**Mobile case-picking robot with pallet carrier**

**Who and why**
- Warehouses that build mixed-case order pallets by hand. Heavy cases injure people and the work is hard to staff.
- A driverless vehicle with one vacuum arm picks the cases. A second driverless vehicle carries the order pallet ahead of it.

**Handling**
- Cases up to 27 kg, gripped from above or by a side. The heaviest offer at least 300 × 250 mm to grip; the smallest case is 200 × 200 mm.
- Case tops lie 0.7 to 1.2 m above the floor.
- Pick from bays on either side, out to 1.4 m from the picker's centreline.
- Place anywhere on a 1200 × 1000 mm pallet on the carrier.
- The carrier bears 10,000 N.

**Size and mass**
- Carrier, unloaded: within 1.6 × 1.1 m, pallet support no higher than 460 mm.
- Picker, arm apart: within 1.9 × 1.4 m. Travelling height under 3.1 m.
- Both vehicles with 70 kg on the pallet: under 1.1 t, for goods lifts.

**Duty and site**
- At least 1.5 m/s. Floor joints and dips up to 10 mm.
- Two hours of picking between charges, from a 230 V, 16 A supply.
- Dry indoor warehouse with cardboard dust.

**Safety and interfaces**
- ISO 3691-4, including detection of a person lying on the floor.
- Any stop button halts both vehicles and the arm. A held case must not fall.
- Tool interface ISO 9409-1-80-6-M8.

**Business**
- 12 systems a year. Premium product: uptime comes before cost, but cost is watched.
- We are a mobile-robot builder with our own machining, assembly and electronics benches. Regular suppliers cover castings, mouldings, sheet metal, extrusions, welding, printing, forgings, gears, rubber, circuit boards and finishing.

---

**Where the wrist has to go**

I start with the pallet. From the wrist's pitch axis to the cup lips the tool is 521 mm long, so case tops at 0.7 to 1.2 m put the wrist at 1.22 to 1.72 m. I set the shoulder inside that band, at 1,385 mm. An upper arm of 850 mm and a forearm of √(750² + 80²) = 754 mm reach 1,604 mm. At the worst height that leaves √(1604² − 336²) = 1,568 mm horizontally.

With the carrier standing ahead, the far row of the pallet is about 2.3 m from the waist. An arm that long would ask the shoulder for at least 1,400 × 2.3/1.6 ≈ 2,000 N m, before its own extra weight. Instead, the carrier backs up 250 mm. The pallet's middle is then 1,545 mm from the waist, and a 200 mm case beside it, 400 mm off the centreline, needs √(1445² + 400²) = 1,499 mm. One centred on the middle line itself needs 1,596 mm, which the arm has only for case tops up to about 1.0 m. The carrier then draws away, turns on the spot and presents the other half. The price is time, and a gap between the vehicles of under 60 mm, where the protective fields must be reduced. A leg could be crushed there: the picker's nose needs a pressure-sensitive edge that stops both vehicles, and its give sets the closing speed and may cost reach. This is missed so far: how the edge covers both foot and shin, how it runs round the corners clear of camera and scanners, and how far it must give are still to be worked out.

**Wheels under a load that more than quadruples**

Both vehicles use one 1350 × 910 mm base, so twelve systems give me 24 bases. The carrier goes from about 290 to 1,310 kg. Six wheels fixed to the chassis would let a drive wheel hang over a 10 mm dip. Sprung drive wheels fail too: springs set for the loaded 2.6 kN a wheel would push with 5.2 kN, and the empty carrier weighs only 2.8 kN.

So each drive wheel shares a rocking beam with a front castor. The pivot is 200 mm from the wheel and 280 mm from the castor. With a centred load, each pivot carries 12.85 kN × 480/680 / 2 = 4.5 kN, of which the wheel takes 2.6 kN and the castor 1.9 kN. The rear castors are fixed to a cross plate, so one of them may hang over a dip. The other then carries 3.8 kN, and the pivots take 6.4 and 2.7 kN. The lighter drive wheel still keeps 1.6 kN. In reverse that castor's wheel trails 38 mm inward and takes 12.85 × 200/642 = 4.0 kN, over its 400 kg rating: missed, so the rear castors must be stronger.

Each wheel motor gives 45 N m, or 450 N at a 100 mm radius. Two push the loaded carrier at 900/1310 = 0.7 m/s², less rolling drag.

The chassis is laser-cut S235, welded: cheap at this volume, and stiff around large openings. The covers are folded aluminium, and their corners are printed nylon because moulds wouldn't pay. On the carrier, three steel beams stand under the pallet plate. If the two outer ones took all 10 kN, the 10 mm base top would bend over the chassis walls at 5000/1220 × 32 × 6/10² = 8 MPa.

**A cabinet that is also the arm's pedestal**

The picker's deck is T-slot profile on two steel risers, which leave a 40 mm space for leads. Aluminium suits the goods lift: the 6 mm deck plate weighs about 26 kg, against 74 kg in steel. The cabinet holds the electronics and ends in a 20 mm mounting plate for the arm. The 48 kg arm battery sits behind it, and the vacuum blower in front.

**Six axes**

The waist is a bought worm slewing drive. The joint drives I use elsewhere would leave only a 7 mm bore, and five cable trunks must pass here. Its four-point bearing also takes the arm's tilt. I estimate the loaded arm's inertia at 170 kg m², of which the case is 27 × 1.6² = 69. The rated 280 N m then reaches 60°/s in about 0.6 s.

The other joints stack a bought reducer, frameless motor, brake, encoders and driver board in turned housings; only the tool roll's board sits under a printed box.

- Shoulder: about 1,400 N m needed with 27 kg at full reach; 1,600 rated. The motor gives 14 × 160 = 2,240 before losses and the brake holds 16 × 160 = 2,560.
- Elbow: about 630 needed with a case held by its side; 780 rated, motor 1,056, brake 1,280.
- Wrist pitch: a side-held case with its centre 0.1 m from the cups asks 27 × 9.81 × 0.62 = 164, about 210 with the tool; 260 rated, motor 384, brake 360. Wrist roll uses the same drive.
- Tool roll: 40 rated, motor 75, brake 100. A side-held 27 kg case must therefore have its centre within 40/265 = 0.15 m of the tool axis.

The upper arm is two 20 mm plates of 7075 joined by webs. A casting would need a pattern for twelve pieces a year. The drive turns only one of them. At its window near the shoulder that plate alone has a modulus of about 75 cm³, so 1,400 N m gives 19 MPa; stiffness governs. The forearm is a 130 × 3 mm tube at 630 N m / 37 cm³ = 17 MPa. Both shoulder and elbow have a ball bearing opposite the drive, so the reducer doesn't carry the arm from one side only.

The camera mast turns with the waist. It stands 400 mm to the side, which leaves about 30 mm between it and the elbow drive's plug.

**Holding the case, and letting go of power**

Twenty-four 50 mm cups hold 36 N each, 864 N in all. A 300 × 250 mm face covers 20 of them: 720 N against 265 N. Check valves shut the uncovered cups. A 200 × 200 mm case covers nine, 324 N, but the 360 × 240 mm gripper would also seize neighbours of the same height: missed so far, and the cups need zones with their own valves. The blower is fed ahead of the contactors and its valve rests open to the cups, so a stop leaves the vacuum on.

The rods that bring each output's angle back to its board fill the hollow shafts, so hose and conduit run outside, through saddles on the upper arm. They hang beside the forearm with slack for a straight elbow.

**Building and servicing it**

Chassis, bogies and covers come first, then deck and cabinet. The joint drives are built and tested on the bench, and the arm goes up from the waist outward. Four eye bolts lift the arm off with its mounting plate. Each base battery slides out sideways through the chassis wall once both the low and the high cover on that side are off, since the light bar under the high one hangs 16 mm below the battery's top. The shoulder, elbow and wrist drives unplug.

**Check against the brief**

Payload: met from above at full reach on rated torque. By the side it is missed so far, and still to be tested: the case hangs on the cups' friction, at full reach it asks the shoulder for about 1,400 + 210 = 1,610 N m, just over its rating, and the tool bearing sees about 170 N m of its 187, so such picks must be close in and slow. At a friction of about 0.5 the cups' 720 N carry 360 N, 1.4 times the weight where vacuum lifting asks for twice. The gripper needs a ledge that swings under the case, and the tool roll a stronger bearing: 3 kg of ledge half a metre out would take 3 × 9.81 × 0.5 = 15 of the 17 N m left. The ledge's swing between neighbouring cases and the larger reducer are still to be worked out.

Reach: met at the bays by the arm's length, 1,400 mm against 1,568 mm. Missed at one place on the pallet while the carrier stands end-on: a small case at the edge, centred on the middle line, can't be set with its top above about 1.0 m. With the carrier a quarter turned, its middle 1,795 mm from the waist, that place lies at 1,795 − 400 = 1,395 mm: met. The hose passes outside the waist, and its run through ±170° is to be tested. Sideways, I estimate that the picker rights itself with 1,950 N m while the arm asks 1,400. The shoulder's 4,000 N m peak could tip it, so the safety controller holds the joint to rated torque at every reach, and beyond 1,300 mm to 25°/s as well. A tilt test must prove this.

Carrier load: missed until the rear castors are stronger, then to be tested at 10,000 N. Each pivot's load stands 80 mm outside its 12 mm chassis wall and bends it sideways with up to 6.4 kN × 80 mm = 510 N m. That pries on the pivot pin's one M10 screw with 510/0.028 = 18 kN; its preload and fatigue are to be worked out. The support is rigid, so a truck must set the pallet on it.

Size: met. The carrier is 1,406 × 954 mm over its buttons, with its support at 416 mm. The picker is about 1.69 × 1.21 m over the hose, and 2.80 m high at the camera.

Mass: to be weighed. The picker's pieces add up to about 640 kg. With 290 for the carrier and 70 on the pallet, that makes about 1,000 kg in all, which fits.

Speed: met, 1,150°/s on a 200 mm wheel is 2.0 m/s. Dips: met for the drive wheels, since ±2° of rock allows 480 × tan 2° = 17 mm between wheel and castor. Starting the loaded carrier against a sharp 10 mm edge is to be tested: its two front castors ask 2 × 1.9 kN × 0.65 = 2.5 kN, and the drive wheels give 2.6 kN at peak.

Running time: to be tested. Two hours from 4.8 kWh allow 2,400 W; blower and electronics take up to 1,380 W, leaving about 1,000 W for the arm. The arm's charging inlet is 230 V, 16 A: met. The bases charge through 48 V contacts, so two docking chargers of 10 A, bought with the contact blocks, go with each system, and a three-way lead joins them and the arm's inlet to one supply. Each dock draws about 10 × 55 / 0.9 / 230 = 2.7 A and the arm's charger 10 A, 15.4 A in all. The efficiency is a guess and the power factor is left out, so the supplier must first confirm at most (16 − 10)/2 = 3 A a dock. A base battery then takes about four hours.

Dust: the joint covers are sealed, and the cabinet's two fans draw through filter mats, since they would otherwise blow cardboard dust over the electronics. The mats cost airflow and will need cleaning. To be tested.

ISO 3691-4: missed so far at the gap between the vehicles, for want of the nose's edge. The person lying down is met on a level floor. Light bars standing on the low covers would push the scanners' view up to 202 mm, above the 200 mm test piece. So the bars hang under the high covers, and the scanners hang on 30 mm blocks and look out below them, at 172 to 198 mm. In the middle, at 185 mm, the test piece is 2√(100² − 85²) = 105 mm wide, and the scanners resolve 70. With both rear castors in a 10 mm dip it is missed: the base tips by 10/680, and 1 m ahead of the pivots the view is 15 mm higher, at the top of the test piece. The scanners and their slit must come down, as far as the stopping distance asks, and be tested on an uneven floor.

The model that follows doesn't have the nose's edge, the lower scanners, the stronger rear castors and waist stop, the gripper's cup zones and ledge with its stronger bearing, or the blower's second feed yet, and all of these hold up its release.

Stops: met by the circuit for the buttons, but missed so far for the held case: a failed arm battery would drop it. The blower and its run signal need a second feed from the picker's base battery, which takes over without a break but only when the arm battery fails; plain diodes could let the blower drain it in normal picking. The changeover must also tell a failed battery from one that is switched off, and is still to be worked out. Two safety radios join the vehicles' loops. The mechanical end stops are weaker: at full speed the waist carries ½ × 170 × 1.05² = 94 J into a pad with a 4 mm wall. Even flattened, it puts 94/0.004 = 24 kN on top of a post with one M12 screw, which can't hold that: the post needs a broader foot and a longer buffer, and the monitored limits must act first. The wrist has only monitored limits.

Tool interface: met, six M8 threads on an 80 mm circle round a 50 mm pilot. Cost: not costed; twelve a year needs no moulds or patterns for our own pieces, but the parts list must be priced before release. Uptime: not shown; the lives of reducers, hose and conduit are to be worked out.

design.py (build123d, millimetres) builds the pieces and their assembly, and ends with product, the parts list, where each made piece names the folder of its shop programs. Its other words: bodies: what moves as one, the first standing still; joins: how the copies of a body hold; joints: a tree, each at 0 in the pose drawn; stops: copies that meet at the end of a range; couples: gears, screws, belts and cables; rolls: how it runs on the floor; cables: drawn only; order: each copy with the way it comes from, and how far; show: about six seconds of the product at work; along: threaded on before the wire is fixed; carries: the load of its use; yearly: how many are made in a year; spec: the ratings, loads, sizes and flows of such a product; drives: what moves each axis; tools: tool points with their payload. Part 1 of 6:

FILE: design.py
"""Mobile case-picking robot: a six-axis vacuum arm on a driverless base, with the pallet carrier that runs ahead of it."""

import math
from collections import defaultdict
from contextlib import contextmanager
from functools import cache
from types import SimpleNamespace as Sizes

from build123d import *


def polar(radius, angle):
    return radius * math.cos(math.radians(angle)), radius * math.sin(math.radians(angle))


def ring(diameter, count, start=0):
    return [polar(diameter / 2, start + k * 360 / count) for k in range(count)]


def grid(xs, ys):
    return [(x, y) for x in xs for y in ys]


def both(*values):
    return [side * value for value in values for side in (-1, 1)]


# ---------------------------------------------------------------- screw threads
PITCH = {3: 0.5, 4: 0.7, 5: 0.8, 6: 1, 8: 1.25, 10: 1.5, 12: 1.75, 16: 1.5, 20: 1.5, 22: 1}  # fine from M16: glands and panel mounts
CORE = {3: 2.5, 4: 3.3, 5: 4.2, 6: 5, 8: 6.8, 10: 8.5, 12: 10.2}
CLEAR = {3: 3.4, 4: 4.5, 5: 5.5, 6: 6.6, 8: 9, 10: 11, 12: 13.5}
CAP_HEAD = {3: 5.5, 4: 7, 5: 8.5, 6: 10, 8: 13, 10: 16, 12: 18}
BUTTON_HEAD = {4: (7.6, 2.2), 5: (9.5, 2.75), 6: (10.5, 3.3), 8: (14, 4.4), 10: (17.5, 5.5)}
KEY_SIZE = {3: 2.5, 4: 3, 5: 4, 6: 5, 8: 6, 10: 8, 12: 10}
G18, G34 = (9.73, 0.907), (26.44, 1.814)  # ISO 228 pipe threads: major diameter, pitch
SLIP, LEAD_IN = 0.04, 0.5  # play of a pilot, taken off the shaft; chamfer at its mouth
DOWEL_D, DOWEL_SLOT = 8, (10, 8.02)  # length and width of the slot for a dowel that only clocks its piece, about a pilot or another dowel

# ---------------------------------------------------------------- driverless base, used twice
BASE_L, BASE_W, BASE_H, BASE_R = 1350, 910, 322, 70
CARRIER_Y = -1665
SKIRT_Z, BAND_Z0, BAND_Z1 = 30, 170, 228  # a slit runs round the base between the last two
LEDGE_Z, SCAN_Z0, SCAN_Z1 = 170, 172, 198  # top of the low covers; the light bars hang under the high ones, and the scanners look out below them, between the last two
FLOOR_T, TOP_T, WALL_T, CROSS_T = 6, 10, 12, 8
FLOOR_Z, TOP_Z = SKIRT_Z + FLOOR_T, BASE_H - TOP_T
WALL_X, WALL_Y, CROSS_Y = 256, 600, 345  # the walls end short of the scanners' lines of sight
ARCH_Y0, ARCH_Y1 = 375, 585  # room for the castors to swing
BATTERY_WAY, WALL_LEADS = (232, 226), [(-190, 252), (40, 252)]  # width and top of the opening that the battery slides out through; holes for leads
BUSH_HOLE, BUSH_L = 40, 12  # cable bushes
TOP_SCREW_Y = (-560, -280, 0, 280, 560)
WHEEL_D, WHEEL_W, WHEEL_X, WHEEL_WEB, WHEEL_PCD = 200, 60, 320, 12, 52
GEAR_FLANGE, GEAR_PCD, GEAR_PILOT, GEAR_D, GEAR_L = 130, 114, 90, 98, 225
BOGIE_X, BOGIE_T, BOGIE_TOP, BOGIE_ROCK = 274, 40, 212, 2
PIVOT, PIVOT_D, PIVOT_SPIGOT, BUSH_D, BUSH_FLANGE = (-200, 130), 35, 25, 39, 2
BOGIE_STOP, BOGIE_STOP_D, BOGIE_STOP_L = (-315, 166), 20, 60  # a pin of the beam that has just its rock of play in the wall
BOGIE_STOP_HOLE = round(BOGIE_STOP_D + 2 * math.dist(BOGIE_STOP, PIVOT) * math.radians(BOGIE_ROCK) + 0.05, 1)
CASTOR_D, CASTOR_W, CASTOR_H, CASTOR_TRAIL, CASTOR_X, CASTOR_Y = 125, 40, 155, 38, 330, 480  # as far out as they can swing inside the covers
CASTOR_PLATE, CASTOR_HOLES, PAD_T, BRIDGE_T = (110, 135), grid(both(40), both(52.5)), 15, 20
PAD_Z, BRIDGE_Z, PAD_SCREW_Y = CASTOR_H + PAD_T, CASTOR_H + BRIDGE_T, both(28)
PAD_SCREWS = grid([BOGIE_X + BOGIE_T / 2 - CASTOR_X], PAD_SCREW_Y)
COVER_T, COVER_IN, COVER_FLANGE, COVER_SCREW_IN, LEDGE, COVER_LIP = 2, 8, 40, 31, 22, 14
CORNER_X, CORNER_Y, CORNER_T, SEAM = 325, 505, 4, 2
CORNER_AT = (BASE_W / 2 - BASE_R, BASE_L / 2 - BASE_R)
SIDE_X, END_Y = BASE_W / 2 - COVER_IN, BASE_L / 2 - COVER_IN
LOW_SIDE_SCREWS, HIGH_SIDE_SCREWS, END_SCREWS = both(352), both(130, 390), both(190)
GUSSET_T, GUSSET_H, GUSSET_FOOT, GUSSET_SCREW = 10, 100, 38, 70  # the low covers are screwed to these from outside
LOW_CORNER_SCREWS, HIGH_CORNER_SCREWS = [(-40, 25), (20, 20)], [(40, -75), (-42, 50)]  # from the corner's centre
STOP_Y, STOP_Z, STOP_HOLE = 470, 270, 22.3  # IEC 60947-5-1 panel hole
LAMP_Z, SIDE_LAMP_Y, END_LAMP_X = 268, 560, 285
BAR_H, BAR_W, SIDE_BAR_L, END_BAR_L = 28, 18, 940, 580
WINDOW_Z, WINDOW_SCREWS = 100, both(95)  # depth cameras at the nose, charging contacts at the tail
SCANNER_D, SCANNER_SCREWS, SCANNER_BLOCK = 96, [(-25, 0), (25, 0)], (76, 40, 30)  # the block brings the beams below the top of a person lying down
SCANNER_TOP = TOP_Z - SCANNER_BLOCK[2]
LOAD_X, LOAD_Y = 300, (-565, -150, 180, 565)  # M10 threads for the top module
LOAD_HOLES, RISER_HOLE = grid(both(LOAD_X), LOAD_Y), (150, -60)

# ---------------------------------------------------------------- pallet support and its load
SUPPORT_H, SUPPORT_T, BEAM_W, BEAM_L, BEAM_WALL, NOSE_STOP_Z = 416, 4, 50, 1220, 3, 364
BEAM_H = SUPPORT_H - SUPPORT_T - BASE_H
PALLET_W, PALLET_L, PALLET_H, BOARD_T = 1000, 1200, 140, 20
WIDE_CARTON, TALL_CARTON = (430, 280, 200), (170, 260, 255)
WIDE_AT, TALL_AT = grid((-285, 150), (245, 530)), grid((125, 297), (245, 515))  # from the pallet's middle

# ---------------------------------------------------------------- deck and cabinet
BAR, SLOT_W, SLOT_LIP, SLOT_DEEP, BAR_R = 50, 8, 4, 14, 3  # T-slot profile 50 x 50, slot 8
CELL, CELL_AT, PEG_GRIP = 7.5, 18.5, 0.08  # hollow in each corner of the profile, and the grip of an end cap's peg in it
RISER_W, RISER_H, RISER_L, RISER_WALL = 80, 40, 1220, 4
DECK_W, DECK_Y0, DECK_Y1, DECK_T = 1040, -590, 1010, 6
DECK_L, DECK_MID = DECK_Y1 - DECK_Y0, (DECK_Y0 + DECK_Y1) / 2
RAIL_Z = BASE_H + RISER_H
DECK_Z = RAIL_Z + 2 * BAR + DECK_T
CROSS_RAIL_Y = (*LOAD_Y, DECK_Y1 - BAR / 2)
CABINET_W, CABINET_Y0, CABINET_Y1, CABINET_TOP, MOUNT_T = 870, -260, 290, 1050, 20
CABINET_D, CABINET_MID = CABINET_Y1 - CABINET_Y0, (CABINET_Y0 + CABINET_Y1) / 2
POST_X, POST_Y = (CABINET_W - BAR) / 2, (CABINET_Y0 + BAR / 2, CABINET_Y1 - BAR / 2)
SILL_Z, SILL_SCREW_Y = DECK_Z + BAR, LOAD_Y[1:]
POST_L = CABINET_TOP - MOUNT_T - SILL_Z
RACK_Y0, RACK_Y1, RACK_TOP, SHELF_T = 305, 950, 930, 4
RACK_POST_Y, RACK_POST_L = (RACK_Y0 + BAR / 2, RACK_Y1 - BAR / 2), RACK_TOP - BAR - SILL_Z
PANEL_T, CLEAR_T, PANEL_Z0, PANEL_Z1 = 2, 4, SILL_Z + 4, CABINET_TOP - 6
FRONT_SCREW_Z, SIDE_SCREW_Z, RACK_SCREW_Z = (50, 250, 430), (90, 390), (90, 310)  # above the sill
LATCH, LATCH_T = (22, 56), 3
FAN_STOP_AT, RACK_STOP_AT = (190, 420), (300, 340)  # stop buttons at hand height
FRONT_RAIL_SCREWS, RAIL_HANGERS = both(85, 250), both(170)
BRACE_Z, BRACE_Y, BRACE_W, BRACE_T = 410, -50, 50, 8
FAN_S, FAN_PITCH, FAN_AT = 120, 105, [(-90, 360), (90, 360)]
FILTER_S, FILTER_T, FILTER_FLOOR = 122, 10, 3  # the fans' screws bear on the floor of its wells
TRAY_W, TRAY_D, TRAY_T, TRAY_SCREWS = 540, 440, 6, grid(both(255), both(205))
BLOWER, BLOWER_AT, MOUNT_H = (300, 290, 200), (22, -425), 45
BLOWER_LEAD = (-20, -320)
BLOWER_FEET, BLOWER_PORTS = grid(both(110), both(105)), [(-80, 130), (75, 85)]
VALVE_AT, VALVE_S, VALVE_H, VALVE_FLANGE, VALVE_FLANGE_T, VALVE_SCREWS = (-70, 45), 48, 120, 80, 8, grid(both(32), both(32))  # on the blower's intake
VALVE_SPIGOT, VALVE_COIL = (64, 95), (44, 36)  # reach and height of the hose spigot; diameter and height of the coil
EARTH_AT = (450, 700)
INLET_AT, BEACON_AT, ISOLATOR_AT, RADIO_AT = (465, 780), (315, 205), (250, 175), (-315, -100)
EYE_AT = grid(both(365), (CABINET_MID - 160, CABINET_MID + 160))

# Bought electrical units: length, width, height and the place of each on its plate
BASE_BATTERY = Sizes(size=(420, 220, 180), at=(0, 222), screws=2)
WHEEL_CONTROLLER = Sizes(size=(200, 130, 60), at=(-105, -515), screws=1)  # this and the next two come out past the low nose cover
BASE_SAFETY = Sizes(size=(130, 130, 80), at=(135, -515), screws=1)
SAFETY_RADIO = Sizes(size=(80, 60, 42), at=(30, -400), screws=1)
NAVIGATOR = Sizes(size=(220, 150, 70), at=(0, 500), screws=1)  # comes out past the low stern cover
ARM_BATTERY = Sizes(size=(600, 300, 330), at=(0, 770), screws=2)
COMPUTER = Sizes(size=(220, 170, 90), at=(-125, -100), screws=1)
WAIST_DRIVE = Sizes(size=(130, 60, 170), at=(165, -150), screws=1)
SAFETY = Sizes(size=(110, 90, 110), at=(-180, 130), screws=1)
CONVERTER = Sizes(size=(150, 70, 60), at=(-160, 35), screws=1)
CONTACTORS = Sizes(size=(150, 70, 80), at=(160, 150), screws=1)
FUSE_BLOCK = Sizes(size=(170, 60, 45), at=(120, 45), screws=1)
BRANCH_FUSES = Sizes(size=(100, 60, 45), at=(-10, 175), screws=1)
IO_BLOCK = Sizes(size=(70, 50, 60), at=(-30, 105), screws=1)
RADIO = Sizes(size=(80, 60, 42), at=RADIO_AT, screws=1)
EAR, EAR_T, EAR_HOLE = 15, 3, 5.8  # ISO 273 coarse hole for M5
BASE_UNITS = (BASE_BATTERY, WHEEL_CONTROLLER, BASE_SAFETY, SAFETY_RADIO, NAVIGATOR)
TRAY_UNITS = (COMPUTER, WAIST_DRIVE, SAFETY, CONVERTER, CONTACTORS, FUSE_BLOCK, BRANCH_FUSES, IO_BLOCK)

# ---------------------------------------------------------------- arm: axes and pose
WAIST_Y, SHOULDER_Z, UPPER_ARM, FOREARM, FOREARM_RISE = 130, 1385, 850, 750, 80
WAIST_TURN, ARM_RISE, ELBOW_FOLD, WRIST_BEND = 35, 57, 120, 27
WAIST_LIMIT, RISE_LIMITS, FOLD_LIMITS, BEND_LIMIT, OVERRUN = 170, (-10, 135), (0, 150), 110, 3

# Worm slewing drive of the waist
SLEW_D, SLEW_H, SLEW_RING, SLEW_BORE, SLEW_FOOT_PCD, SLEW_PCD = 260, 100, 220, 90, 205, 160
WORM_Y, WORM_Z, WORM_D, WORM_X0, WORM_X1, WORM_RATIO = -135, 50, 92, -120, 200, 73
WAIST_MOTOR_S, WAIST_MOTOR_L, WAIST_MOTOR_HOLES = 80, 140, grid(both(36), both(36))


def drive(**sizes):
    """One size of joint drive. Its axis is z, the reducer's flange sits on z = 0 and the output faces +z; the levels named here lie that far behind the flange."""
    d = Sizes(**sizes)
    d.hub_end = d.depth + 7
    d.stack_at = d.hub_end + 3
    d.drum_end = d.stack_at + d.stack + 2
    d.shield_at = d.drum_end + d.clearance
    d.housing_end = d.shield_at + 3
    d.brake_at = d.shield_at + d.shield_t
    d.bearing_end = d.brake_at - BEARING_FLOAT
    d.board_at = d.brake_at + d.lower_posts
    d.shaft_end = d.board_at - 2.5
    d.lid_at = d.board_at + PCB_T + d.upper_posts
    d.rim_at = d.brake_at - SPIGOT_L
    d.flange_holes, d.output_holes, d.input_holes = ring(d.pcd, d.count, 180 / d.count), ring(d.out_pcd, d.out_count, 180 / d.out_count), ring(d.in_pcd, 6)
    d.shield_holes, d.brake_holes, d.post_holes = ring(d.shield_pcd, 6), ring(d.brake_pcd, 3, 90), ring(d.board.pcd, 3, 90)
    d.lid_end = d.lid_at + d.lid_t
    d.lead_holes = [polar(d.lead_r, 270 + k * LEAD_SPREAD) for k in (-1, 0, 1)]
    return d


PCB_T, SPIGOT_L, CORD, LEAD_SPREAD, RECESS = 1.6, 7, 2, 18, 2
ROD_D, ROD_BORE, ROD_SEAT, ROD_VENT, ROD_BUSH, ROD_BUSH_DEEP = 6, 7, 8, 3.4, (8, 6), 10  # the sense rod stands on the floor of its seat and runs in a bush at the rotor shaft's tip
GROOVE, PILOT_PLAY, PRESS, PRINT_PLAY = 3.1, 0.1, 0.02, 0.3  # on the diameter: seal groove under its cover, reducer seats, bearing seats, printed bores
SEAL_LEAD_L, SEAL_LEAD_ANGLE = 2, 18  # ISO 3601-2 lead-in for the O-ring in the wrist box's bore
FET_Y, HEAT_BRIDGE, GAP_PAD = 21, (75, 8, 25), 2.7  # row of transistors on the boards; on the large ones a block and a pad lead their heat to the cover
MAGNET_RING, RING_PROUD = (15, 34, 5), 1  # bore, diameter, height; it stands proud of the shaft, 0.6 from its reading chip
# Driver boards. The phase terminals stand in columns before a flat edge that their wires go round; lug is the reach of a ring lug, well the hole under a terminal for its screw; power, brake and bus are places of sockets
LARGE_BOARD = Sizes(d=128, pcd=114, screw=4, flat=54, column=26, phase_y=38, lug=14, well=0, power=(30, -24), brake=(-25, -50), bus=(0, -43))
SMALL_BOARD = Sizes(d=96, pcd=86, screw=3, flat=44, column=17, phase_y=33.5, lug=10, well=3.2, power=(24, -20), brake=(-34, -24), bus=(0, -33.5))
# Keyed hybrid connectors M23 and M17: thread in the cover, coupling thread, and the diameter of the lead and of its two supply wires inside
LARGE_PLUG, SMALL_PLUG = Sizes(name="Large", thread=20, nose=23, lead=14, wire=4.5), Sizes(name="Small", thread=16, nose=17, lead=10, wire=2.5)
SOCKET_L, COUPLING_L, PLUG_RISE, PLUG_REACH = 20, 10, 44, 48
BEARING_6005, BEARING_6903, BEARING_6910 = (25, 47, 12, 32), (17, 30, 7, 21.2), (50, 72, 12, 57)  # bore, outside, width, inner ring
BEARING_FLOAT = 0.5  # the reducer's input locates the rotor shaft, so the shield's bearing slides this far each way, between lip and brake
SHOULDER = drive(flange=238, flange_t=24, pcd=214, count=16, screw=10, body=176, depth=30, out_z=54, out_d=160, out_pcd=124, out_count=12, out_screw=12,
                 hub=70, in_pcd=54, in_screw=6, in_grip=10, stator=150, stack=40, coil=7.5, rim=3, gap_d=116, rotor_bore=98, slots=36,
                 can=190, foot_t=12, clearance=10, shield_d=190, shield_t=18, shield_pcd=164, shield_screw=6, bearing=BEARING_6005, lead_r=66, lead_hole=5.5, wire=4.5,
                 brake_d=100, brake_l=26, brake_pcd=88, brake_screw=5, brake_bore=20, key=(6, 14, 3.5),
                 board=LARGE_BOARD, lower_posts=35, upper_posts=30, cover_wall=6, lid_t=8, plug=LARGE_PLUG, socket_y=None)
ELBOW = drive(flange=189, flange_t=20, pcd=170, count=16, screw=8, body=140, depth=26, out_z=45, out_d=120, out_pcd=92, out_count=12, out_screw=10,
              hub=60, in_pcd=46, in_screw=6, in_grip=10, stator=115, stack=40, coil=6.5, rim=3, gap_d=87, rotor_bore=72, slots=24,
              can=150, foot_t=10, clearance=9, shield_d=150, shield_t=18, shield_pcd=127, shield_screw=5, bearing=BEARING_6005, lead_r=50, lead_hole=4.5, wire=3.5,
              brake_d=84, brake_l=21, brake_pcd=74, brake_screw=4, brake_bore=20, key=(6, 14, 3.5),
              board=LARGE_BOARD, lower_posts=30, upper_posts=30, cover_wall=3, lid_t=7, plug=LARGE_PLUG, socket_y=24)
WRIST = drive(flange=147, flange_t=11, pcd=132, count=12, screw=5, body=115, depth=32.5, out_z=25, out_d=97, out_pcd=72, out_count=12, out_screw=5,
              hub=54, in_pcd=45, in_screw=4, in_grip=5, stator=100, stack=20, coil=6, rim=2.5, gap_d=76, rotor_bore=62, slots=24,
              can=122, foot_t=8, clearance=7, shield_d=122, shield_t=14, shield_pcd=107, shield_screw=3, bearing=BEARING_6903, lead_r=43, lead_hole=3.4, wire=2.5,
              brake_d=71, brake_l=19, brake_pcd=63, brake_screw=3, brake_bore=15, key=(4, 10, 2.5),
              board=SMALL_BOARD, lower_posts=30, upper_posts=25, cover_wall=2, lid_t=7, plug=SMALL_PLUG, socket_y=20)
TOOL = drive(flange=95, flange_t=8, pcd=84, count=12, screw=3, body=74, depth=25.5, out_z=19, out_d=62, out_pcd=38, out_count=8, out_screw=4,
             hub=34, in_pcd=26, in_screw=3, in_grip=5, stator=70, stack=10, coil=5, rim=2, gap_d=51, rotor_bore=40, slots=18,
             can=95, foot_t=0, clearance=6, shield_d=104, shield_t=14, shield_pcd=82, shield_screw=3, bearing=BEARING_6903, lead_r=32.5, lead_hole=3.4, wire=2,
             brake_d=56, brake_l=16, brake_pcd=49, brake_screw=3, brake_bore=15, key=(4, 10, 2.5),
             board=SMALL_BOARD, lower_posts=25, upper_posts=50, cover_wall=2, lid_t=0, plug=None, socket_y=None)
FIN_PITCH, FIN_GAP, FIN_DEEP, SIDE_SOCKET = 33, 8, 3, 157.5  # ribs on the shoulder cover, and the angle of its socket

# Turret. Link frames have x forward or along the link, y up, and z toward the side that the mast stands on
ARM_HALF, PLATE_T, RUN_GAP = 95, 20, 3
CHEEK_Z, CHEEK_R, NEAR_CHEEK_T = ARM_HALF + RUN_GAP, 135, 25
TURRET_HALF, TURRET_T, TURRET_WEB_T, TURRET_WEB_H, TURRET_HOLE = 140, 25, 15, 80, 70
TURRET_Y = CABINET_TOP + SLEW_H - SHOULDER_Z
TURRET_SCREW_X, TURRET_DOWEL_X, TURRET_WEB_Y = both(45, 118), both(80), (18, 62)
TURRET_WEB_X = TURRET_HALF - 5 - TURRET_WEB_T / 2
TRUNK_AT, JUNCTION, JUNCTION_SCREWS = (0, -160), (110, 66, 70), [(-63, 0), (63, 0)]
STUB_FLANGE, STUB_FLANGE_T, STUB_PILOT, STUB_BORE, STUB_HOLES = 96, 8, 54, 34, ring(76, 6, 30)
STUB_FLOAT = 0.5  # play of a stub in its plate: its bearing centres it on the reducer's axis before its screws are drawn tight
STOP_SHANK, STOP_SHANK_L, STOP_COLLAR, STOP_COLLAR_T = 40, 16, 46, 2
STOP_PIN, STOP_PAD, STOP_PAD_L, STOP_DEEP = 32, 40, 16, 17  # each padded pin runs in a blind groove
SHOULDER_PIN, ELBOW_PIN = (108, 27), (70, 75)  # radius and angle of each stop pin
WAIST_STOP_R, WAIST_POST, WAIST_POST_H, WAIST_PAD = 205, 40, 98, (20, 28, 25)  # a padded post that the turret's lug meets from either side; bore, diameter and length of the pad
WAIST_LUG_T, WAIST_LUG_FOOT, WAIST_LUG_W = 20, (116, 20), round(2 * WAIST_STOP_R * math.sin(math.radians(180 - WAIST_LIMIT - OVERRUN)) - WAIST_PAD[1])
MAST_X, MAST_Z, MAST_TOP, MAST_SOCKET = -67, 400, 2640, 20  # the elbow's drive, plug and leads pass inside it
FOOT_W, FOOT_T, FOOT_Y, FOOT_SCREWS = 100, 40, -200, (-32, 0, 32)
FOOT_L = MAST_Z + 45 - CHEEK_Z - PLATE_T
MAST_L = MAST_TOP - (SHOULDER_Z + FOOT_Y + FOOT_T - MAST_SOCKET)
MAST_BAND, MAST_TIE = 130, [(27, -22), (27, 22), (22, 27), (-22, 27), (-75, 19), (-84, 5), (-75, -10), (-22, -27), (22, -27)]  # a tie round mast and conduit, under the head
MAST_CAP, MAST_CAP_T, MAST_HEAD, MAST_HEAD_HOLES = 100, 8, (120, 104, 60), grid(both(38), both(38))
MAST_BAR, MAST_BAR_AT, MAST_BAR_TILT = (70, 208, 74), (60, 0, 100), 50  # the camera bar overhangs its foot and looks down at the pallet

# Upper arm. The beam has its own frame at the elbow, tipped against the line from shoulder to elbow
BOSS_R, ELBOW_R, BEAM_HALF, BEAM_LENGTH, BEAM_TILT = 115, 96, 88, 725, 6
WEB_T, WEB_Y, WEB_LET_IN, WEB_END, WEB_SCREWS = 12, 77, 2, -140, 6
WEB_L, WEB_W, WEB_MID = WEB_END + BEAM_LENGTH, 2 * (ARM_HALF - PLATE_T + WEB_LET_IN), (WEB_END - BEAM_LENGTH) / 2
WEB_DOWEL, WEB_DOWEL_L = 6, 20  # in the middle of each edge: they hold the two side plates in line
WEB_SCREW_X = [(k - (WEB_SCREWS - 1) / 2) * 108 for k in range(WEB_SCREWS)]
POCKET, POCKET_X, POCKET_DEEP = (440, 116), -370, 10
ARM_WINDOW = [(-705, 52), (-615, 52), (-690, -20)]
RESISTOR, RESISTOR_AT, RESISTOR_SCREWS = (265, 54, 30), (-387, 38), both(142)
SADDLE_X, SADDLE_RISE, SADDLE_T, SADDLE_SCREWS = (-640, -260), 88, 16, both(14)
CONDUIT_D, HOSE_D, CONDUIT_Z, HOSE_Z, STRAP_X = 52, 40, -38, 22, -505
# Beyond the last saddle the conduit is 1380 long and the hose 1980
CONDUIT_OVER, CONDUIT_LOOP = [(-105, 125, -135), (0, 35, -275)], [(50, 85, -415), (235, 130, -440), (370, 55, -325), (445, -70, -195)]
HOSE_OVER, HOSE_LOOP = [(-120, 165, -45), (10, 90, -190), (80, -5, -305)], [(85, 115, -480), (235, 70, -490), (395, -35, -365), (485, -110, -240)]

# Elbow and forearm
ELBOW_HALF, ELBOW_CHEEK_T, ELBOW_HUB_R = ARM_HALF - PLATE_T - RUN_GAP, 16, 85
NOSE_X, NOSE_T, NOSE_HALF, CROWN_AT, CROWN_R = 110, 20, 75, (-55, 125), 30
NOSE_SCREWS = grid(both(ELBOW_HALF - ELBOW_CHEEK_T / 2), both(60))
NOSE_DOWELS, NOSE_DOWEL_L = grid(both(ELBOW_HALF - ELBOW_CHEEK_T / 2), [0]), 20  # hold the two cheeks in line
HOOD_T, HOOD_SCREWS, HOOD_LEAD_HOLE = 4, [(-55, 135), (68, 141)], 26
CHEEK_CAP_AT, CHEEK_CAP_D, HOOD_CAP_AT, HOOD_CAP = (8, 126), 50, (15, -8), (90, 80)
TUBE_D, TUBE_WALL, TUBE_SEAT, RING_L, ROLL_X = 130, 3, 5, 28, 545
RING_X = ROLL_X - WRIST.foot_t - RING_L
TUBE_X = NOSE_X + NOSE_T - TUBE_SEAT
STALK_X, STALK_L, STALK_FOOT, STALK_FOOT_T, BAND_X, BAND_W = 400, 215, (100, 40), 5, both(36), 12
STALK_CAMERA, STALK_SCREWS = (42, 90, 36), both(22)

# Wrist and gripper. The hand's frame has x down the tool and y forward
YOKE_BASE_T, YOKE_BASE_R, YOKE_HALF, YOKE_R, YOKE_Z, YOKE_T, YOKE_SCREWS = 20, 62, 55, 80, 77, 20, (-38, 0, 38)
YOKE_DOWELS, SHELF_DOWELS = both(19), both(29)  # carry the torque across the wrist's two corners
YOKE_X = ROLL_X + WRIST.out_z - RECESS + YOKE_BASE_T - FOREARM
PITCH_Z = YOKE_Z + WRIST.flange_t * 2
HAND_T, HAND_R, SHELF_X, SHELF_THICK, SHELF_R, SHELF_SCREWS = 12, 62, 63, 24, 55, both(15, 43)
HAND_Z = PITCH_Z - WRIST.out_z + RECESS - HAND_T
SPIN_X = SHELF_X + SHELF_THICK + 3 - TOOL.out_z
BOX_L, BOX_W, BOX_H, BOX_BACK, BOX_WALL, BOX_FLOOR = 135, 108, 108, -79, 3, 7
WRIST_JUNCTION, WRIST_JUNCTION_Z, WRIST_JUNCTION_SCREWS = (76, 66, 66), 40, both(44)
OUTLET_THREAD, OUTLET_AT, OUTLET_RISE, OUTLET_R, OUTLET_REACH, OUTLET_TURN = 50, 38, 74, 45, 70, 35  # swivel elbow that leads the conduit past the side of the forearm
FLANGE_D, FLANGE_T, FLANGE_PILOT, FLANGE_HOLES, FLANGE_DOWEL = 100, 18, 50, ring(80, 6, 30), (40, 0)  # ISO 9409-1-80-6-M8
FLANGE_X = SPIN_X + TOOL.out_z - RECESS + FLANGE_T
ADAPTER_D, ADAPTER_T, PLUG_L, PLUG_SCREWS = 112, 14, 25, both(20)
COLUMN_S, COLUMN_WALL, COLUMN_L, COLUMN_NOTCH = 80, 5, 196, (20, 28)
PLUG_S = COLUMN_S - 2 * COLUMN_WALL - 0.5  # slips into the raw bore of the column
NECK_L, NECK_PORT, AIRWAY, NECK_SCREWS = 134, 70, 25, grid(both(23), both(23))
CONE_D, CONE_TOP, CONE_H = 170, 100, 35
GRIP_L, GRIP_W, GRIP_R, GRIP_LID_T, GASKET_T, GRIP_T, PLENUM, PLENUM_RIM = 360, 240, 20, 6, 1, 18, 8, 20
GRIP_SCREWS = grid(both(55, 160), both(110)) + grid(both(170), both(40))
CUP_PITCH = 55
CUPS = grid([(k - 2.5) * CUP_PITCH for k in range(6)], [(k - 1.5) * CUP_PITCH for k in range(4)])
CUP_D, CUP_H = 50, 36


# ================================================================ features that the pieces share
UP, DOWN = (Align.CENTER, Align.CENTER, Align.MIN), (Align.CENTER, Align.CENTER, Align.MAX)
CENTRE = [(0, 0)]
FLIP = Rot(180, 0, 0)


def on(points, z):
    """Places on a face that looks up."""
    return [Pos(x, y, z) for x, y in points]


def under(points, z):
    """Places on a face that looks down."""
    return [Pos(x, y, z) * FLIP for x, y in points]


def facing(way, *points, x=None):
    """Places on a face that looks any other way."""
    return [Location(Plane(point, x_dir=x, z_dir=way)) for point in points]


def moved(frame, places):
    return [frame * place for place in places]


def shifted(points, at):
    return [(x + at[0], y + at[1]) for x, y in points]


def sunk(places, depth):
    return [place * Pos(0, 0, -depth) for place in places]


def drill(places, d, depth):
    with Locations(*places):
        Cylinder(d / 2, depth, align=DOWN, mode=Mode.SUBTRACT)


def tap(places, d, depth):
    """A blind thread, with three pitches of core hole below it."""
    drill(places, d, depth)
    drill(places, CORE[d], depth + math.ceil(3 * PITCH[d]))


def counterbore(places, d, depth, head_depth):
    drill(places, CLEAR[d], depth)
    drill(places, CAP_HEAD[d] + 1, head_depth)


def countersink(places, d, depth):
    drill(places, CLEAR[d], depth)
    with Locations(*places):
        Cone(d / 2, 1.12 * d, 0.62 * d, align=DOWN, mode=Mode.SUBTRACT)


def seat(places, d, depth, lead_in=LEAD_IN, angle=45):
    """A bore for a pilot, a bearing or a seal, with its lead-in."""
    drill(places, d, depth)
    with Locations(*places):
        Cone(d / 2, d / 2 + round(lead_in * math.tan(math.radians(angle)), 2), lead_in, align=DOWN, mode=Mode.SUBTRACT)


def dowel_pair(points, thickness):
    """Through a plate: a reamed hole for one dowel, and for the other a slot that points at it and takes up the scatter of their distance."""
    (x0, y0), (x1, y1) = points
    drill(on([(x0, y0)], thickness), DOWEL_D, thickness)
    with BuildSketch() as slot:
        with Locations((x1, y1)):
            SlotOverall(*DOWEL_SLOT, rotation=math.degrees(math.atan2(y1 - y0, x1 - x0)))
    extrude(slot.sketch, amount=thickness, mode=Mode.SUBTRACT)


def turn(*outline, mode=Mode.ADD):
    """Revolves an outline of (diameter, z) about z. A third figure chamfers that corner."""
    corners, points = [Vector(d / 2, z) for d, z, *_ in outline], []
    for k, (corner, given) in enumerate(zip(corners, outline)):
        ways = [(corners[(k + step) % len(corners)] - corner).normalized() for step in (-1, 1)]
        points += [corner + way * given[2] for way in ways] if len(given) > 2 else [corner]
    with BuildSketch(Plane.XZ) as section:
        Polygon(*[(p.X, p.Y) for p in points], align=None)
    revolve(section.sketch.moved(Location()), axis=Axis.Z, mode=mode)


def hull(*discs):
    """The outline round discs (x, y, radius) that are given anticlockwise; a radius of 0 is a corner."""
    lines = []
    for (x0, y0, r0), (x1, y1, r1) in zip(discs, discs[1:] + discs[:1]):
        out = math.degrees(math.atan2(y1 - y0, x1 - x0) - math.acos((r0 - r1) / math.hypot(x1 - x0, y1 - y0)))
        lines.append((Vector(x0, y0) + polar(r0, out), Vector(x1, y1) + polar(r1, out)))
    edges = [Edge.make_line(*line) for line in lines]
    for k, (_, _, radius) in enumerate(discs):
        if radius:
            edges.append(Edge.make_tangent_arc(lines[k - 1][1], lines[k - 1][1] - lines[k - 1][0], lines[k][0]))
    outline = Face(Wire(edges))
    return outline if outline.normal_at().Z > 0 else -outline


def slab(size, z0, z1, radius=0, at=(0, 0), mode=Mode.ADD):
    """A rectangle with round corners, extruded from z0 to z1."""
    with BuildSketch() as outline:
        with Locations(at):
            RectangleRounded(*size, radius) if radius else Rectangle(*size)
    extrude(Pos(0, 0, z0) * outline.sketch, amount=z1 - z0, mode=mode)


def disc(d, z0, z1, at=CENTRE, mode=Mode.ADD):
    with Locations(*on(at, z0)):
        Cylinder(d / 2, z1 - z0, align=UP, mode=mode)


def threads(d, places, depth, male=False, pitch=None):
    """The threads of a bought part, for the product's list."""
    return [{"male": male, "d": d, "pitch": pitch or PITCH[d], "from": list(p.position), "to": list(q.position)} for p, q in zip(places, sunk(places, depth))]


def ears(unit):
    """Screw holes of an electrical unit, about its own middle."""
    length, width, _ = unit.size
    return grid(both((length + EAR) / 2), both(width / 2 - 20) if unit.screws > 1 else [0])


def unit_holes(*units):
    return [point for unit in units for point in shifted(ears(unit), unit.at)]


# ================================================================ standard parts
def socket(size, top, depth):
    with BuildSketch() as hexagon:
        RegularPolygon(size / 2, 6, major_radius=False)
    extrude(Pos(0, 0, top) * hexagon.sketch, amount=-depth, mode=Mode.SUBTRACT)


@cache
def make_cap_screw(d, length):
    with BuildPart() as screw:
        turn((0, -length), (d, -length), (d, 0), (CAP_HEAD[d], 0), (CAP_HEAD[d], d, d / 10), (0, d))
        socket(KEY_SIZE[d], d, d / 2)
    return screw.part


@cache
def make_button_screw(d, length):
    head, high = BUTTON_HEAD[d]
    with BuildPart() as screw:
        turn((0, -length), (d, -length), (d, 0), (head, 0), (head, 0.15 * high), (0.85 * head, 0.6 * high), (0.5 * head, high), (0, high))
        socket(0.6 * d, high, 0.6 * high)
    return screw.part


@cache
def make_flat_screw(d, length):
    with BuildPart() as screw:
        turn((0, -length), (d, -length), (d, -0.62 * d), (2.24 * d, 0), (0, 0))
        socket(0.6 * d, 0, 0.4 * d)
    return screw.part


@cache
def make_tapping_screw():
    with BuildPart() as screw:
        turn((0, -25), (4.2, -25, 1), (4.2, 0), (8, 0), (8, 3, 1), (0, 3))
    return screw.part


@cache
def make_dowel(d, length):
    with BuildPart() as dowel:
        turn((0, 0), (d, 0, d / 10), (d, length, d / 10), (0, length))
    return dowel.part


@cache
def make_standoff(d, length):
    with BuildPart() as standoff:
        with BuildSketch():
            RegularPolygon(CAP_HEAD[d] / 2, 6, major_radius=False)
        extrude(amount=length)
        disc(d, -2 * d, 0)
        drill(on(CENTRE, length), d, 3 * d)
    return standoff.part


@cache
def make_sleeve(bore, d, length):
    """Washers, encoder rings and stop pads."""
    with BuildPart() as sleeve:
        turn(*[(*corner, min(0.3, length / 6)) for corner in ((bore, 0), (d, 0), (d, length), (bore, length))])
    return sleeve.part


def make_inner_ring(bearing):
    bore, _, width, shoulder = bearing
    return make_sleeve(bore, shoulder, width)


def make_outer_ring(bearing):
    """With the balls and their shields."""
    _, outside, width, shoulder = bearing
    return make_sleeve(shoulder + 0.1, outside, width)


WASHER_T, TOOTHED_T, LUG_T, LUG_L = 1.6, 0.6, 1, 18


@cache
def make_earth_lug():
    with BuildPart() as lug:
        extrude(hull((0, 0, 5), (LUG_L - 2.5, 0, 2.5)), amount=LUG_T, dir=(0, 0, 1))
        drill(on(CENTRE, LUG_T), 5.3, LUG_T)
    return lug.part


@cache
def make_o_ring(bore):
    """In the groove of an end shield's spigot, before the bore of its cover squeezes it."""
    with BuildPart() as o_ring:
        Torus((bore - GROOVE + CORD) / 2, CORD / 2)
    return o_ring.part


@cache
def make_key(width, length):
    with BuildPart() as key:
        with BuildSketch():
            SlotOverall(length, width)
        extrude(amount=width)
    return key.part


@cache
def make_magnet():
    with BuildPart() as magnet:
        disc(ROD_D, 0, 3)
    return magnet.part


@cache
def make_drive_socket(thread, nose):
    with BuildPart() as body:
        turn((0, -7), (thread, -7), (thread, 0), (nose, 0), (nose, SOCKET_L, 0.5), (0, SOCKET_L))
        with BuildSketch():
            RegularPolygon(nose / 2 + 1, 6, major_radius=False)
        extrude(amount=4)
    return body.part


@cache
def make_drive_plug(nose, angled):
    """On the axis of its socket. The lead of an angled one leaves along x."""
    nut, shell, mouth = nose + 5, nose + 1, SOCKET_L - COUPLING_L
    with BuildPart() as body:
        turn((nose, mouth), (nut, mouth, 1), (nut, SOCKET_L + 8, 1), (shell, SOCKET_L + 8), (shell, PLUG_RISE + shell / 2, 3), (0, PLUG_RISE + shell / 2), (0, SOCKET_L), (nose, SOCKET_L))
        if angled:
            with Locations(*facing((1, 0, 0), (0, 0, PLUG_RISE))):
                Cylinder(nose / 2 - 1, PLUG_REACH, align=UP)
    return body.part


@cache
def make_eye_bolt():
    with BuildPart() as eye:
        turn((0, -17), (10, -17), (10, 0), (25, 0), (25, 4), (16, 8), (0, 8))
        with Locations((0, 0, 24)):
            Torus(17.5, 5, rotation=(90, 0, 0))
    return eye.part


@cache
def make_unit(length, width, height, screws):
    """A cased electrical unit on two ears, with cooling ribs and a row of keyed sockets along its top."""
    with BuildPart() as unit:
        slab((length + 2 * EAR, width), 0, EAR_T, 4)
        slab((length, width), 0, height - 8, 4)
        slab((length - 12, 20), height - 8, height, 2, (0, 14 - width / 2))
        with Locations((0, 14, height - 8)):
            with GridLocations(20, 0, int(length // 20), 1):
                Box(4, width - 36, 5, align=UP)
        drill(on(ears(Sizes(size=(length, width, height), screws=screws)), EAR_T), EAR_HOLE, EAR_T)
    return unit.part


# ================================================================ driverless base: chassis and running gear
def corner_points(points):
    return [(sx * (CORNER_AT[0] + x), sy * (CORNER_AT[1] + y)) for sx, sy in grid(both(1), both(1)) for x, y in points]


def cover_holes(side_screws, corner_screws):
    return grid(both(SIDE_X - COVER_SCREW_IN), side_screws) + grid(END_SCREWS, both(END_Y - COVER_SCREW_IN)) + corner_points(corner_screws)


LOW_COVER_HOLES, HIGH_COVER_HOLES = corner_points(LOW_CORNER_SCREWS), cover_holes(HIGH_SIDE_SCREWS, HIGH_CORNER_SCREWS)
TOP_HOLES = grid(both(WALL_X + WALL_T / 2), TOP_SCREW_Y)
SCANNER_AT = [(CORNER_AT[0], -CORNER_AT[1]), (-CORNER_AT[0], CORNER_AT[1])]
SCANNER_HOLES = [point for at in SCANNER_AT for point in shifted(SCANNER_SCREWS, at)]
BRIDGE_HOLES = grid(both(WALL_X + WALL_T / 2), both(22))


@cache
def make_chassis_floor():
    with BuildPart() as floor:
        with BuildSketch() as outline:
            RectangleRounded(BASE_W - 30, BASE_L - 30, BASE_R - 15)
            for inner, y0, y1 in ((WALL_X + 26, -150, 150), (WALL_X - 6, -80, 80), (CASTOR_X - 109, ARCH_Y0, ARCH_Y1), (CASTOR_X - 109, -ARCH_Y1, -ARCH_Y0)):  # wheels, motors, castors
                with Locations(*[(x, (y0 + y1) / 2) for x in both(inner + 150)]):
                    RectangleRounded(300, y1 - y0, 10, mode=Mode.SUBTRACT)
        extrude(outline.sketch, amount=FLOOR_T)
        drill(on(LOW_COVER_HOLES + unit_holes(*BASE_UNITS), FLOOR_T), 5, FLOOR_T)
    return floor.part


@cache
def make_chassis_wall():
    """x runs along the base, y is the height above the ground."""
    with BuildPart() as wall:
        with BuildSketch():
            with Locations((0, (FLOOR_Z + TOP_Z) / 2)):
                Rectangle(2 * WALL_Y, TOP_Z - FLOOR_Z)
            for y, width, top in ((0, 160, 190), *[(y, ARCH_Y1 - ARCH_Y0, BRIDGE_Z) for y in both(CASTOR_Y)], (BASE_BATTERY.at[1], *BATTERY_WAY)):
                with Locations((y, 0)):
                    RectangleRounded(width, 2 * top, 15, mode=Mode.SUBTRACT)
            with Locations(*grid(both(CASTOR_Y), [252])):
                SlotOverall(190, 56, mode=Mode.SUBTRACT)
        extrude(amount=WALL_T)
        drill(on([PIVOT], WALL_T), PIVOT_SPIGOT, WALL_T)
        drill(on([BOGIE_STOP], WALL_T), BOGIE_STOP_HOLE, WALL_T)
        drill(on(WALL_LEADS, WALL_T), BUSH_HOLE, WALL_T)
        tap(facing((0, 1, 0), *[(y, TOP_Z, WALL_T / 2) for y in TOP_SCREW_Y]), 6, 13)
        tap(facing((0, -1, 0), *[(CASTOR_Y + y, BRIDGE_Z, WALL_T / 2) for y in both(22)]), 6, 13)
    return wall.part


@cache
def make_cross_wall():
    with BuildPart() as wall:
        slab((2 * WALL_X, TOP_Z - FLOOR_Z), 0, CROSS_T)
        slab((2 * WALL_X - 110, TOP_Z - FLOOR_Z - 110), 0, CROSS_T, 30, mode=Mode.SUBTRACT)
    return wall.part


@cache
def make_base_top():
    with BuildPart() as top:
        slab((BASE_W - 4, BASE_L - 4), 0, TOP_T, BASE_R - 2)
        countersink(on(TOP_HOLES + SCANNER_HOLES, TOP_T), 6, TOP_T)
        drill(on(HIGH_COVER_HOLES, TOP_T), 5, TOP_T)
        drill(on(LOAD_HOLES, TOP_T), 10, TOP_T)
        drill(on([RISER_HOLE], TOP_T), BUSH_HOLE, TOP_T)
    return top.part


@cache
def make_cover_gusset():
    """x runs inward from the cover and y up; the cover's flange slides in under it."""
    heel = COVER_FLANGE + 1
    with BuildPart() as gusset:
        with BuildSketch():
            Polygon((heel, 0), (heel + GUSSET_FOOT, 0), (14, GUSSET_H), (0, GUSSET_H), (0, 8), (heel, 8), align=None)
        extrude(amount=GUSSET_T)
        tap(facing((-1, 0, 0), (0, GUSSET_SCREW, GUSSET_T / 2)), 6, 13)
    return gusset.part


@cache
def make_cable_bush(hole, grips=0):
    """Drawn at its free size, a little over its hole. grips: the lead that it holds, if any."""
    bore = grips or hole - 6
    with BuildPart() as bush:
        turn((bore, -BUSH_L, 0.8), (hole + 0.4, -BUSH_L, 1), (hole + 0.4, 0), (hole + 6, 0), (hole + 6, 2, 0.8), (bore, 2, 0.8))
    return bush.part


@cache
def make_castor_bridge():
    with BuildPart() as bridge:
        slab((2 * CASTOR_X + CASTOR_PLATE[0], CASTOR_PLATE[1]), 0, BRIDGE_T, 8)
        drill(on([p for x in both(CASTOR_X) for p in shifted(CASTOR_HOLES, (x, 0))], BRIDGE_T), 10, BRIDGE_T)
        countersink(under(BRIDGE_HOLES, 0), 6, BRIDGE_T)
    return bridge.part


@cache
def make_castor_pad():
    with BuildPart() as pad:
        slab(CASTOR_PLATE, 0, PAD_T, 8)
        drill(on(CASTOR_HOLES + PAD_SCREWS, PAD_T), 10, PAD_T)
    return pad.part


@cache
def make_bogie_beam():
    """x runs along the base, y is the height above the ground."""
    axle, nose = WHEEL_D / 2, -CASTOR_Y - 55
    with BuildPart() as beam:
        with BuildSketch() as outline:
            Polygon((nose, PAD_Z), (-390, PAD_Z), (-240, 80), (0, axle - 55), (0, axle + 55), (-200, 195), (-380, BOGIE_TOP), (nose, BOGIE_TOP), align=None)
            with Locations((0, axle)):
                Circle(GEAR_FLANGE / 2 + 5)
            fillet(outline.vertices().filter_by(lambda v: v.X > nose + 1), 15)
        extrude(amount=BOGIE_T)
        for centre, d in (((0, axle), GEAR_PILOT), (PIVOT, BUSH_D)):
            seat(on([centre], BOGIE_T) + under([centre], 0), d, BOGIE_T)
        drill(on(shifted(ring(GEAR_PCD, 6), (0, axle)), BOGIE_T), 8, BOGIE_T)
        drill(on([BOGIE_STOP], BOGIE_T), BOGIE_STOP_D, BOGIE_T)
        drill(facing((0, 1, 0), *[(y - CASTOR_Y, BOGIE_TOP, BOGIE_T / 2) for y in PAD_SCREW_Y]), CLEAR[10], BOGIE_TOP - PAD_Z)
    return beam.part


PIN_COLLAR, PIN_L = BOGIE_X - BUSH_FLANGE - WALL_X - WALL_T, BOGIE_T + 2 * BUSH_FLANGE + 0.2


@cache
def make_pivot_pin():
    inner, outer = 1 - WALL_T, PIN_COLLAR + PIN_L
    with BuildPart() as pin:
        turn((0, inner), (PIVOT_SPIGOT - SLIP, inner, 1), (PIVOT_SPIGOT - SLIP, 0), (56, 0, 0.5), (56, PIN_COLLAR, 0.5), (PIVOT_D - 0.06, PIN_COLLAR), (PIVOT_D - 0.06, outer, 1), (0, outer))
        tap(on(CENTRE, outer) + under(CENTRE, inner), 10, 18)
    return pin.part


@cache
def make_pivot_washer():
    with BuildPart() as washer:
        disc(48, 0, FLOOR_T)
        drill(on(CENTRE, FLOOR_T), CLEAR[10], FLOOR_T)
    return washer.part


@cache
def make_pivot_bush():
    with BuildPart() as bush:
        turn((PIVOT_D, -14), (BUSH_D, -14, 0.5), (BUSH_D, 0), (47, 0), (47, BUSH_FLANGE), (PIVOT_D, BUSH_FLANGE, 0.5))
    return bush.part


@cache
def make_wheel_motor_case():
    with BuildPart() as case:
        turn((0, -GEAR_L), (GEAR_D, -GEAR_L, 3), (GEAR_D, -170), (GEAR_D - 6, -170), (GEAR_D - 6, -70), (GEAR_D, -70), (GEAR_D, -10), (GEAR_FLANGE, -10, 1), (GEAR_FLANGE, 0),
             (GEAR_PILOT - SLIP, 0), (GEAR_PILOT - SLIP, 34, 1), (72.2, 34), (72.2, 10), (0, 10))
        drill(under(ring(GEAR_PCD, 6), -10), CLEAR[8], 10)
    return case.part


WHEEL_SEAT = WHEEL_X - BOGIE_X


@cache
def make_wheel_motor_output():
    with BuildPart() as output:
        turn((0, 10.2), (72, 10.2), (72, WHEEL_SEAT, 0.5), (30 - SLIP, WHEEL_SEAT), (30 - SLIP, WHEEL_SEAT + 8, 1), (0, WHEEL_SEAT + 8))
        drill(on(ring(WHEEL_PCD, 6), WHEEL_SEAT), 8, 16)
    return output.part


@cache
def make_drive_wheel():
    with BuildPart() as wheel:
        turn((30, 0, 0.5), (WHEEL_D, 0, 5), (WHEEL_D, WHEEL_W, 5), (150, WHEEL_W, 2), (140, WHEEL_WEB, 4), (30, WHEEL_WEB))
        drill(on(ring(WHEEL_PCD, 6), WHEEL_WEB), CLEAR[8], WHEEL_WEB)
    return wheel.part


CASTOR_AXLE = Pos(0, CASTOR_TRAIL, CASTOR_D / 2 - CASTOR_H) * Rot(0, 90, 0)


@cache
def make_castor_plate():
    with BuildPart() as plate:
        slab(CASTOR_PLATE, -4, 0, 8)
        turn((0, -21), (20, -21), (20, -18.2), (14, -18.2), (14, -9), (62, -9), (56, -4), (0, -4))
        drill(on(CASTOR_HOLES, 0), CLEAR[10], 4)
    return plate.part


@cache
def make_castor_fork():
    with BuildPart() as fork:
        extrude(Plane.YZ * hull((CASTOR_TRAIL, CASTOR_D / 2 - CASTOR_H, 14), (32, -14, 0), (-32, -14, 0)), amount=26, both=True)
        slab((44.4, 200), -150, -18, mode=Mode.SUBTRACT)
        disc(62, -14, -9.2)
        drill(on(CENTRE, 0), 14.2, 20)
        with Locations(CASTOR_AXLE):
            Cylinder(6, 58)
    return fork.part


@cache
def make_castor_wheel():
    half = CASTOR_W / 2
    with BuildPart() as wheel:
        turn((12.2, -22), (30, -22), (30, -8), (90, -8), (96, -half), (CASTOR_D, -half, 4), (CASTOR_D, half, 4), (96, half), (90, 8), (30, 8), (30, 22), (12.2, 22))
    return wheel.part


# ================================================================ driverless base: covers, lamps and sensors
LOW_H, HIGH_H = LEDGE_Z - FLOOR_Z, TOP_Z - BAND_Z1
SIDE_L, END_L = 2 * (CORNER_Y - SEAM), 2 * (CORNER_X - SEAM)


def folded(length, height, foot, head):
    """A channel of cover sheet: its face lies on z = 0, and the flanges at y = 0 and y = height stand up."""
    with BuildSketch() as section:
        with Locations((height / 2, 100)):
            RectangleRounded(height, 200, 2 * COVER_T)
            RectangleRounded(height - 2 * COVER_T, 200 - 2 * COVER_T, COVER_T, mode=Mode.SUBTRACT)
        Polygon((0, foot), (height / 2, foot), (height / 2, head), (height, head), (height, 200), (0, 200), align=None, mode=Mode.SUBTRACT)
    extrude(Plane.YZ * section.sketch, amount=length / 2, both=True)


def flange_holes(xs, y, way):
    return facing((0, way, 0), *[(x, y, COVER_SCREW_IN) for x in xs])

@cache
def make_low_side_cover():
    with BuildPart() as cover:
        folded(SIDE_L, LOW_H, COVER_LIP, LEDGE)
        drill(on(grid(LOW_SIDE_SCREWS, [GUSSET_SCREW]), COVER_T), 7, COVER_T)
    return cover.part


@cache
def make_low_end_cover():
    with BuildPart() as cover:
        folded(END_L, LOW_H, COVER_FLANGE, LEDGE)
        drill(on(grid(END_SCREWS, [GUSSET_SCREW]), COVER_T), 7, COVER_T)
        slab((160, 30), 0, COVER_T, 8, (0, WINDOW_Z - FLOOR_Z), Mode.SUBTRACT)
        drill(on(grid(WINDOW_SCREWS, [WINDOW_Z - FLOOR_Z]), COVER_T), CLEAR[5], COVER_T)
    return cover.part


@cache
def make_high_side_cover():
    with BuildPart() as cover:
        folded(SIDE_L, HIGH_H, COVER_LIP, COVER_FLANGE)
        drill(flange_holes(HIGH_SIDE_SCREWS, HIGH_H - COVER_T, -1), CLEAR[6], COVER_T)
        drill(on(grid(both(STOP_Y), [STOP_Z - BAND_Z1]), COVER_T), STOP_HOLE, COVER_T)
    return cover.part


@cache
def make_high_end_cover():
    with BuildPart() as cover:
        folded(END_L, HIGH_H, COVER_LIP, COVER_FLANGE)
        drill(flange_holes(END_SCREWS, HIGH_H - COVER_T, -1), CLEAR[6], COVER_T)
        drill(on(grid(both(END_LAMP_X), [LAMP_Z - BAND_Z1]), COVER_T), 8, COVER_T)
    return cover.part


@cache
def make_high_stern_cover():
    with BuildPart() as cover:
        add(make_high_end_cover())
        drill(on([(0, STOP_Z - BAND_Z1)], COVER_T), STOP_HOLE, COVER_T)  # for the brake release
    return cover.part


CORNER_X0, CORNER_Y0 = CORNER_X - CORNER_AT[0], CORNER_Y - CORNER_AT[1]


def corner_layer(inset, z0, z1, ends=0, mode=Mode.ADD):
    """The plan of a corner cover about the centre of its radius, less an inset on its outer faces."""
    radius, x0, y0 = BASE_R - inset, CORNER_X0 + ends, CORNER_Y0 + ends
    extrude(Pos(0, 0, z0) * hull((x0, y0, 0), (radius, y0, 0), (0, 0, radius), (x0, radius, 0)), amount=z1 - z0, dir=(0, 0, 1), mode=mode)


@cache
def make_low_corner(hand):
    height = BAND_Z0 - SKIRT_Z
    with BuildPart() as corner:
        corner_layer(0, 0, height)
        chamfer(corner.edges().group_by(Axis.Z)[-1], 2)
        corner_layer(CORNER_T, 0, height - CORNER_T, CORNER_T, Mode.SUBTRACT)
        corner_layer(14, 0, FLOOR_T, mode=Mode.SUBTRACT)
        corner_layer(20, 0, height, mode=Mode.SUBTRACT)
        corner_layer(1, FLOOR_T, FLOOR_T + CORNER_T)  # foot, on the chassis floor
        slab((150, 100), FLOOR_T, FLOOR_T + CORNER_T, 0, (-25, ARCH_Y1 - CORNER_AT[1] - 50), Mode.SUBTRACT)
        slab((150, 30), FLOOR_T, FLOOR_T + CORNER_T, 0, (-25, CORNER_Y0), Mode.SUBTRACT)
        drill(on(LOW_CORNER_SCREWS, FLOOR_T + CORNER_T), CLEAR[5], CORNER_T)
        if hand < 0:
            mirror(about=Plane.YZ, mode=Mode.REPLACE)
    return corner.part


@cache
def make_high_corner(hand):
    with BuildPart() as corner:
        corner_layer(0, 0, HIGH_H)
        chamfer(corner.edges().group_by(Axis.Z)[0], 2)
        corner_layer(CORNER_T, CORNER_T, HIGH_H - CORNER_T, CORNER_T, Mode.SUBTRACT)
        corner_layer(13, 0, HIGH_H - CORNER_T, mode=Mode.SUBTRACT)
        drill(on(CENTRE, HIGH_H), SCANNER_D + 4, CORNER_T)
        drill(on(HIGH_CORNER_SCREWS, HIGH_H), CLEAR[5], CORNER_T)
        drill(facing((1, 0, 0), (BASE_R, SIDE_LAMP_Y - CORNER_AT[1], LAMP_Z - BAND_Z1)), 8, CORNER_T)
        if hand < 0:
            mirror(about=Plane.YZ, mode=Mode.REPLACE)
    return corner.part


@cache
def make_light_bar(length):
    with BuildPart() as bar:
        slab((length, BAR_W), 0, BAR_H, 6)
        chamfer(bar.edges().group_by(Axis.Z)[-1], 2)
    return bar.part


@cache
def make_lamp():
    with BuildPart() as lamp:
        slab((28, 62), 0, 5, 10)
        chamfer(lamp.edges().group_by(Axis.Z)[-1], 2)
    return lamp.part


@cache
def make_stop_body(collar):
    with BuildPart() as body:
        turn((0, -40), (20, -40), (20, -13), (22, -13), (22, 0), (collar, 0), (collar, 2), (29, 3), (29, 9, 1), (18.2, 9), (18.2, 3), (0, 3))
    return body.part


@cache
def make_stop_head():
    with BuildPart() as head:
        turn((0, 3), (18, 3), (18, 14), (36, 14, 1), (36, 23), (28, 29), (0, 30))
    return head.part


@cache
def make_key_switch():
    with BuildPart() as switch:
        turn((0, -40), (20, -40), (20, -13), (22, -13), (22, 0), (29, 0), (29, 9, 1), (0, 9))
        slab((2.5, 20), 9, 26, 1)
    return switch.part


@cache
def make_stop_nut():
    return make_sleeve(22, 29, 6)


@cache
def make_scanner():
    """Hangs from z = 0; its window lies in the slit, below the light bars."""
    foot, window = SCAN_Z0 - SCANNER_TOP, SCAN_Z1 - SCANNER_TOP
    with BuildPart() as scanner:
        turn((0, foot), (76, foot), (SCANNER_D - 6, window), (SCANNER_D, window), (SCANNER_D, 0, 2), (0, 0))
        drill(on(SCANNER_SCREWS, 0), 6, 12)
    return scanner.part


@cache
def make_scanner_block():
    length, width, height = SCANNER_BLOCK
    with BuildPart() as block:
        slab((length, width), 0, height, 8)
        drill(on(SCANNER_SCREWS, height), CLEAR[6], height)
    return block.part


@cache
def make_window_unit():
    """The depth cameras, or the charging contacts: the face lies on z = 0, against the cover."""
    with BuildPart() as unit:
        slab((210, 40), 0, 24, 6)
        disc(20, -1.5, 0, grid(both(22, 60), [0]))
        drill(under(grid(WINDOW_SCREWS, [0]), 0), 5, 10)
    return unit.part


# ================================================================ pallet support and its load
SKIRT_H = BEAM_H - 2


@cache
def make_support_plate():
    with BuildPart() as plate:
        slab((BASE_W, BASE_L), 0, SUPPORT_T, BASE_R)
        drill(on(LOAD_HOLES, SUPPORT_T), 20, SUPPORT_T)
    return plate.part
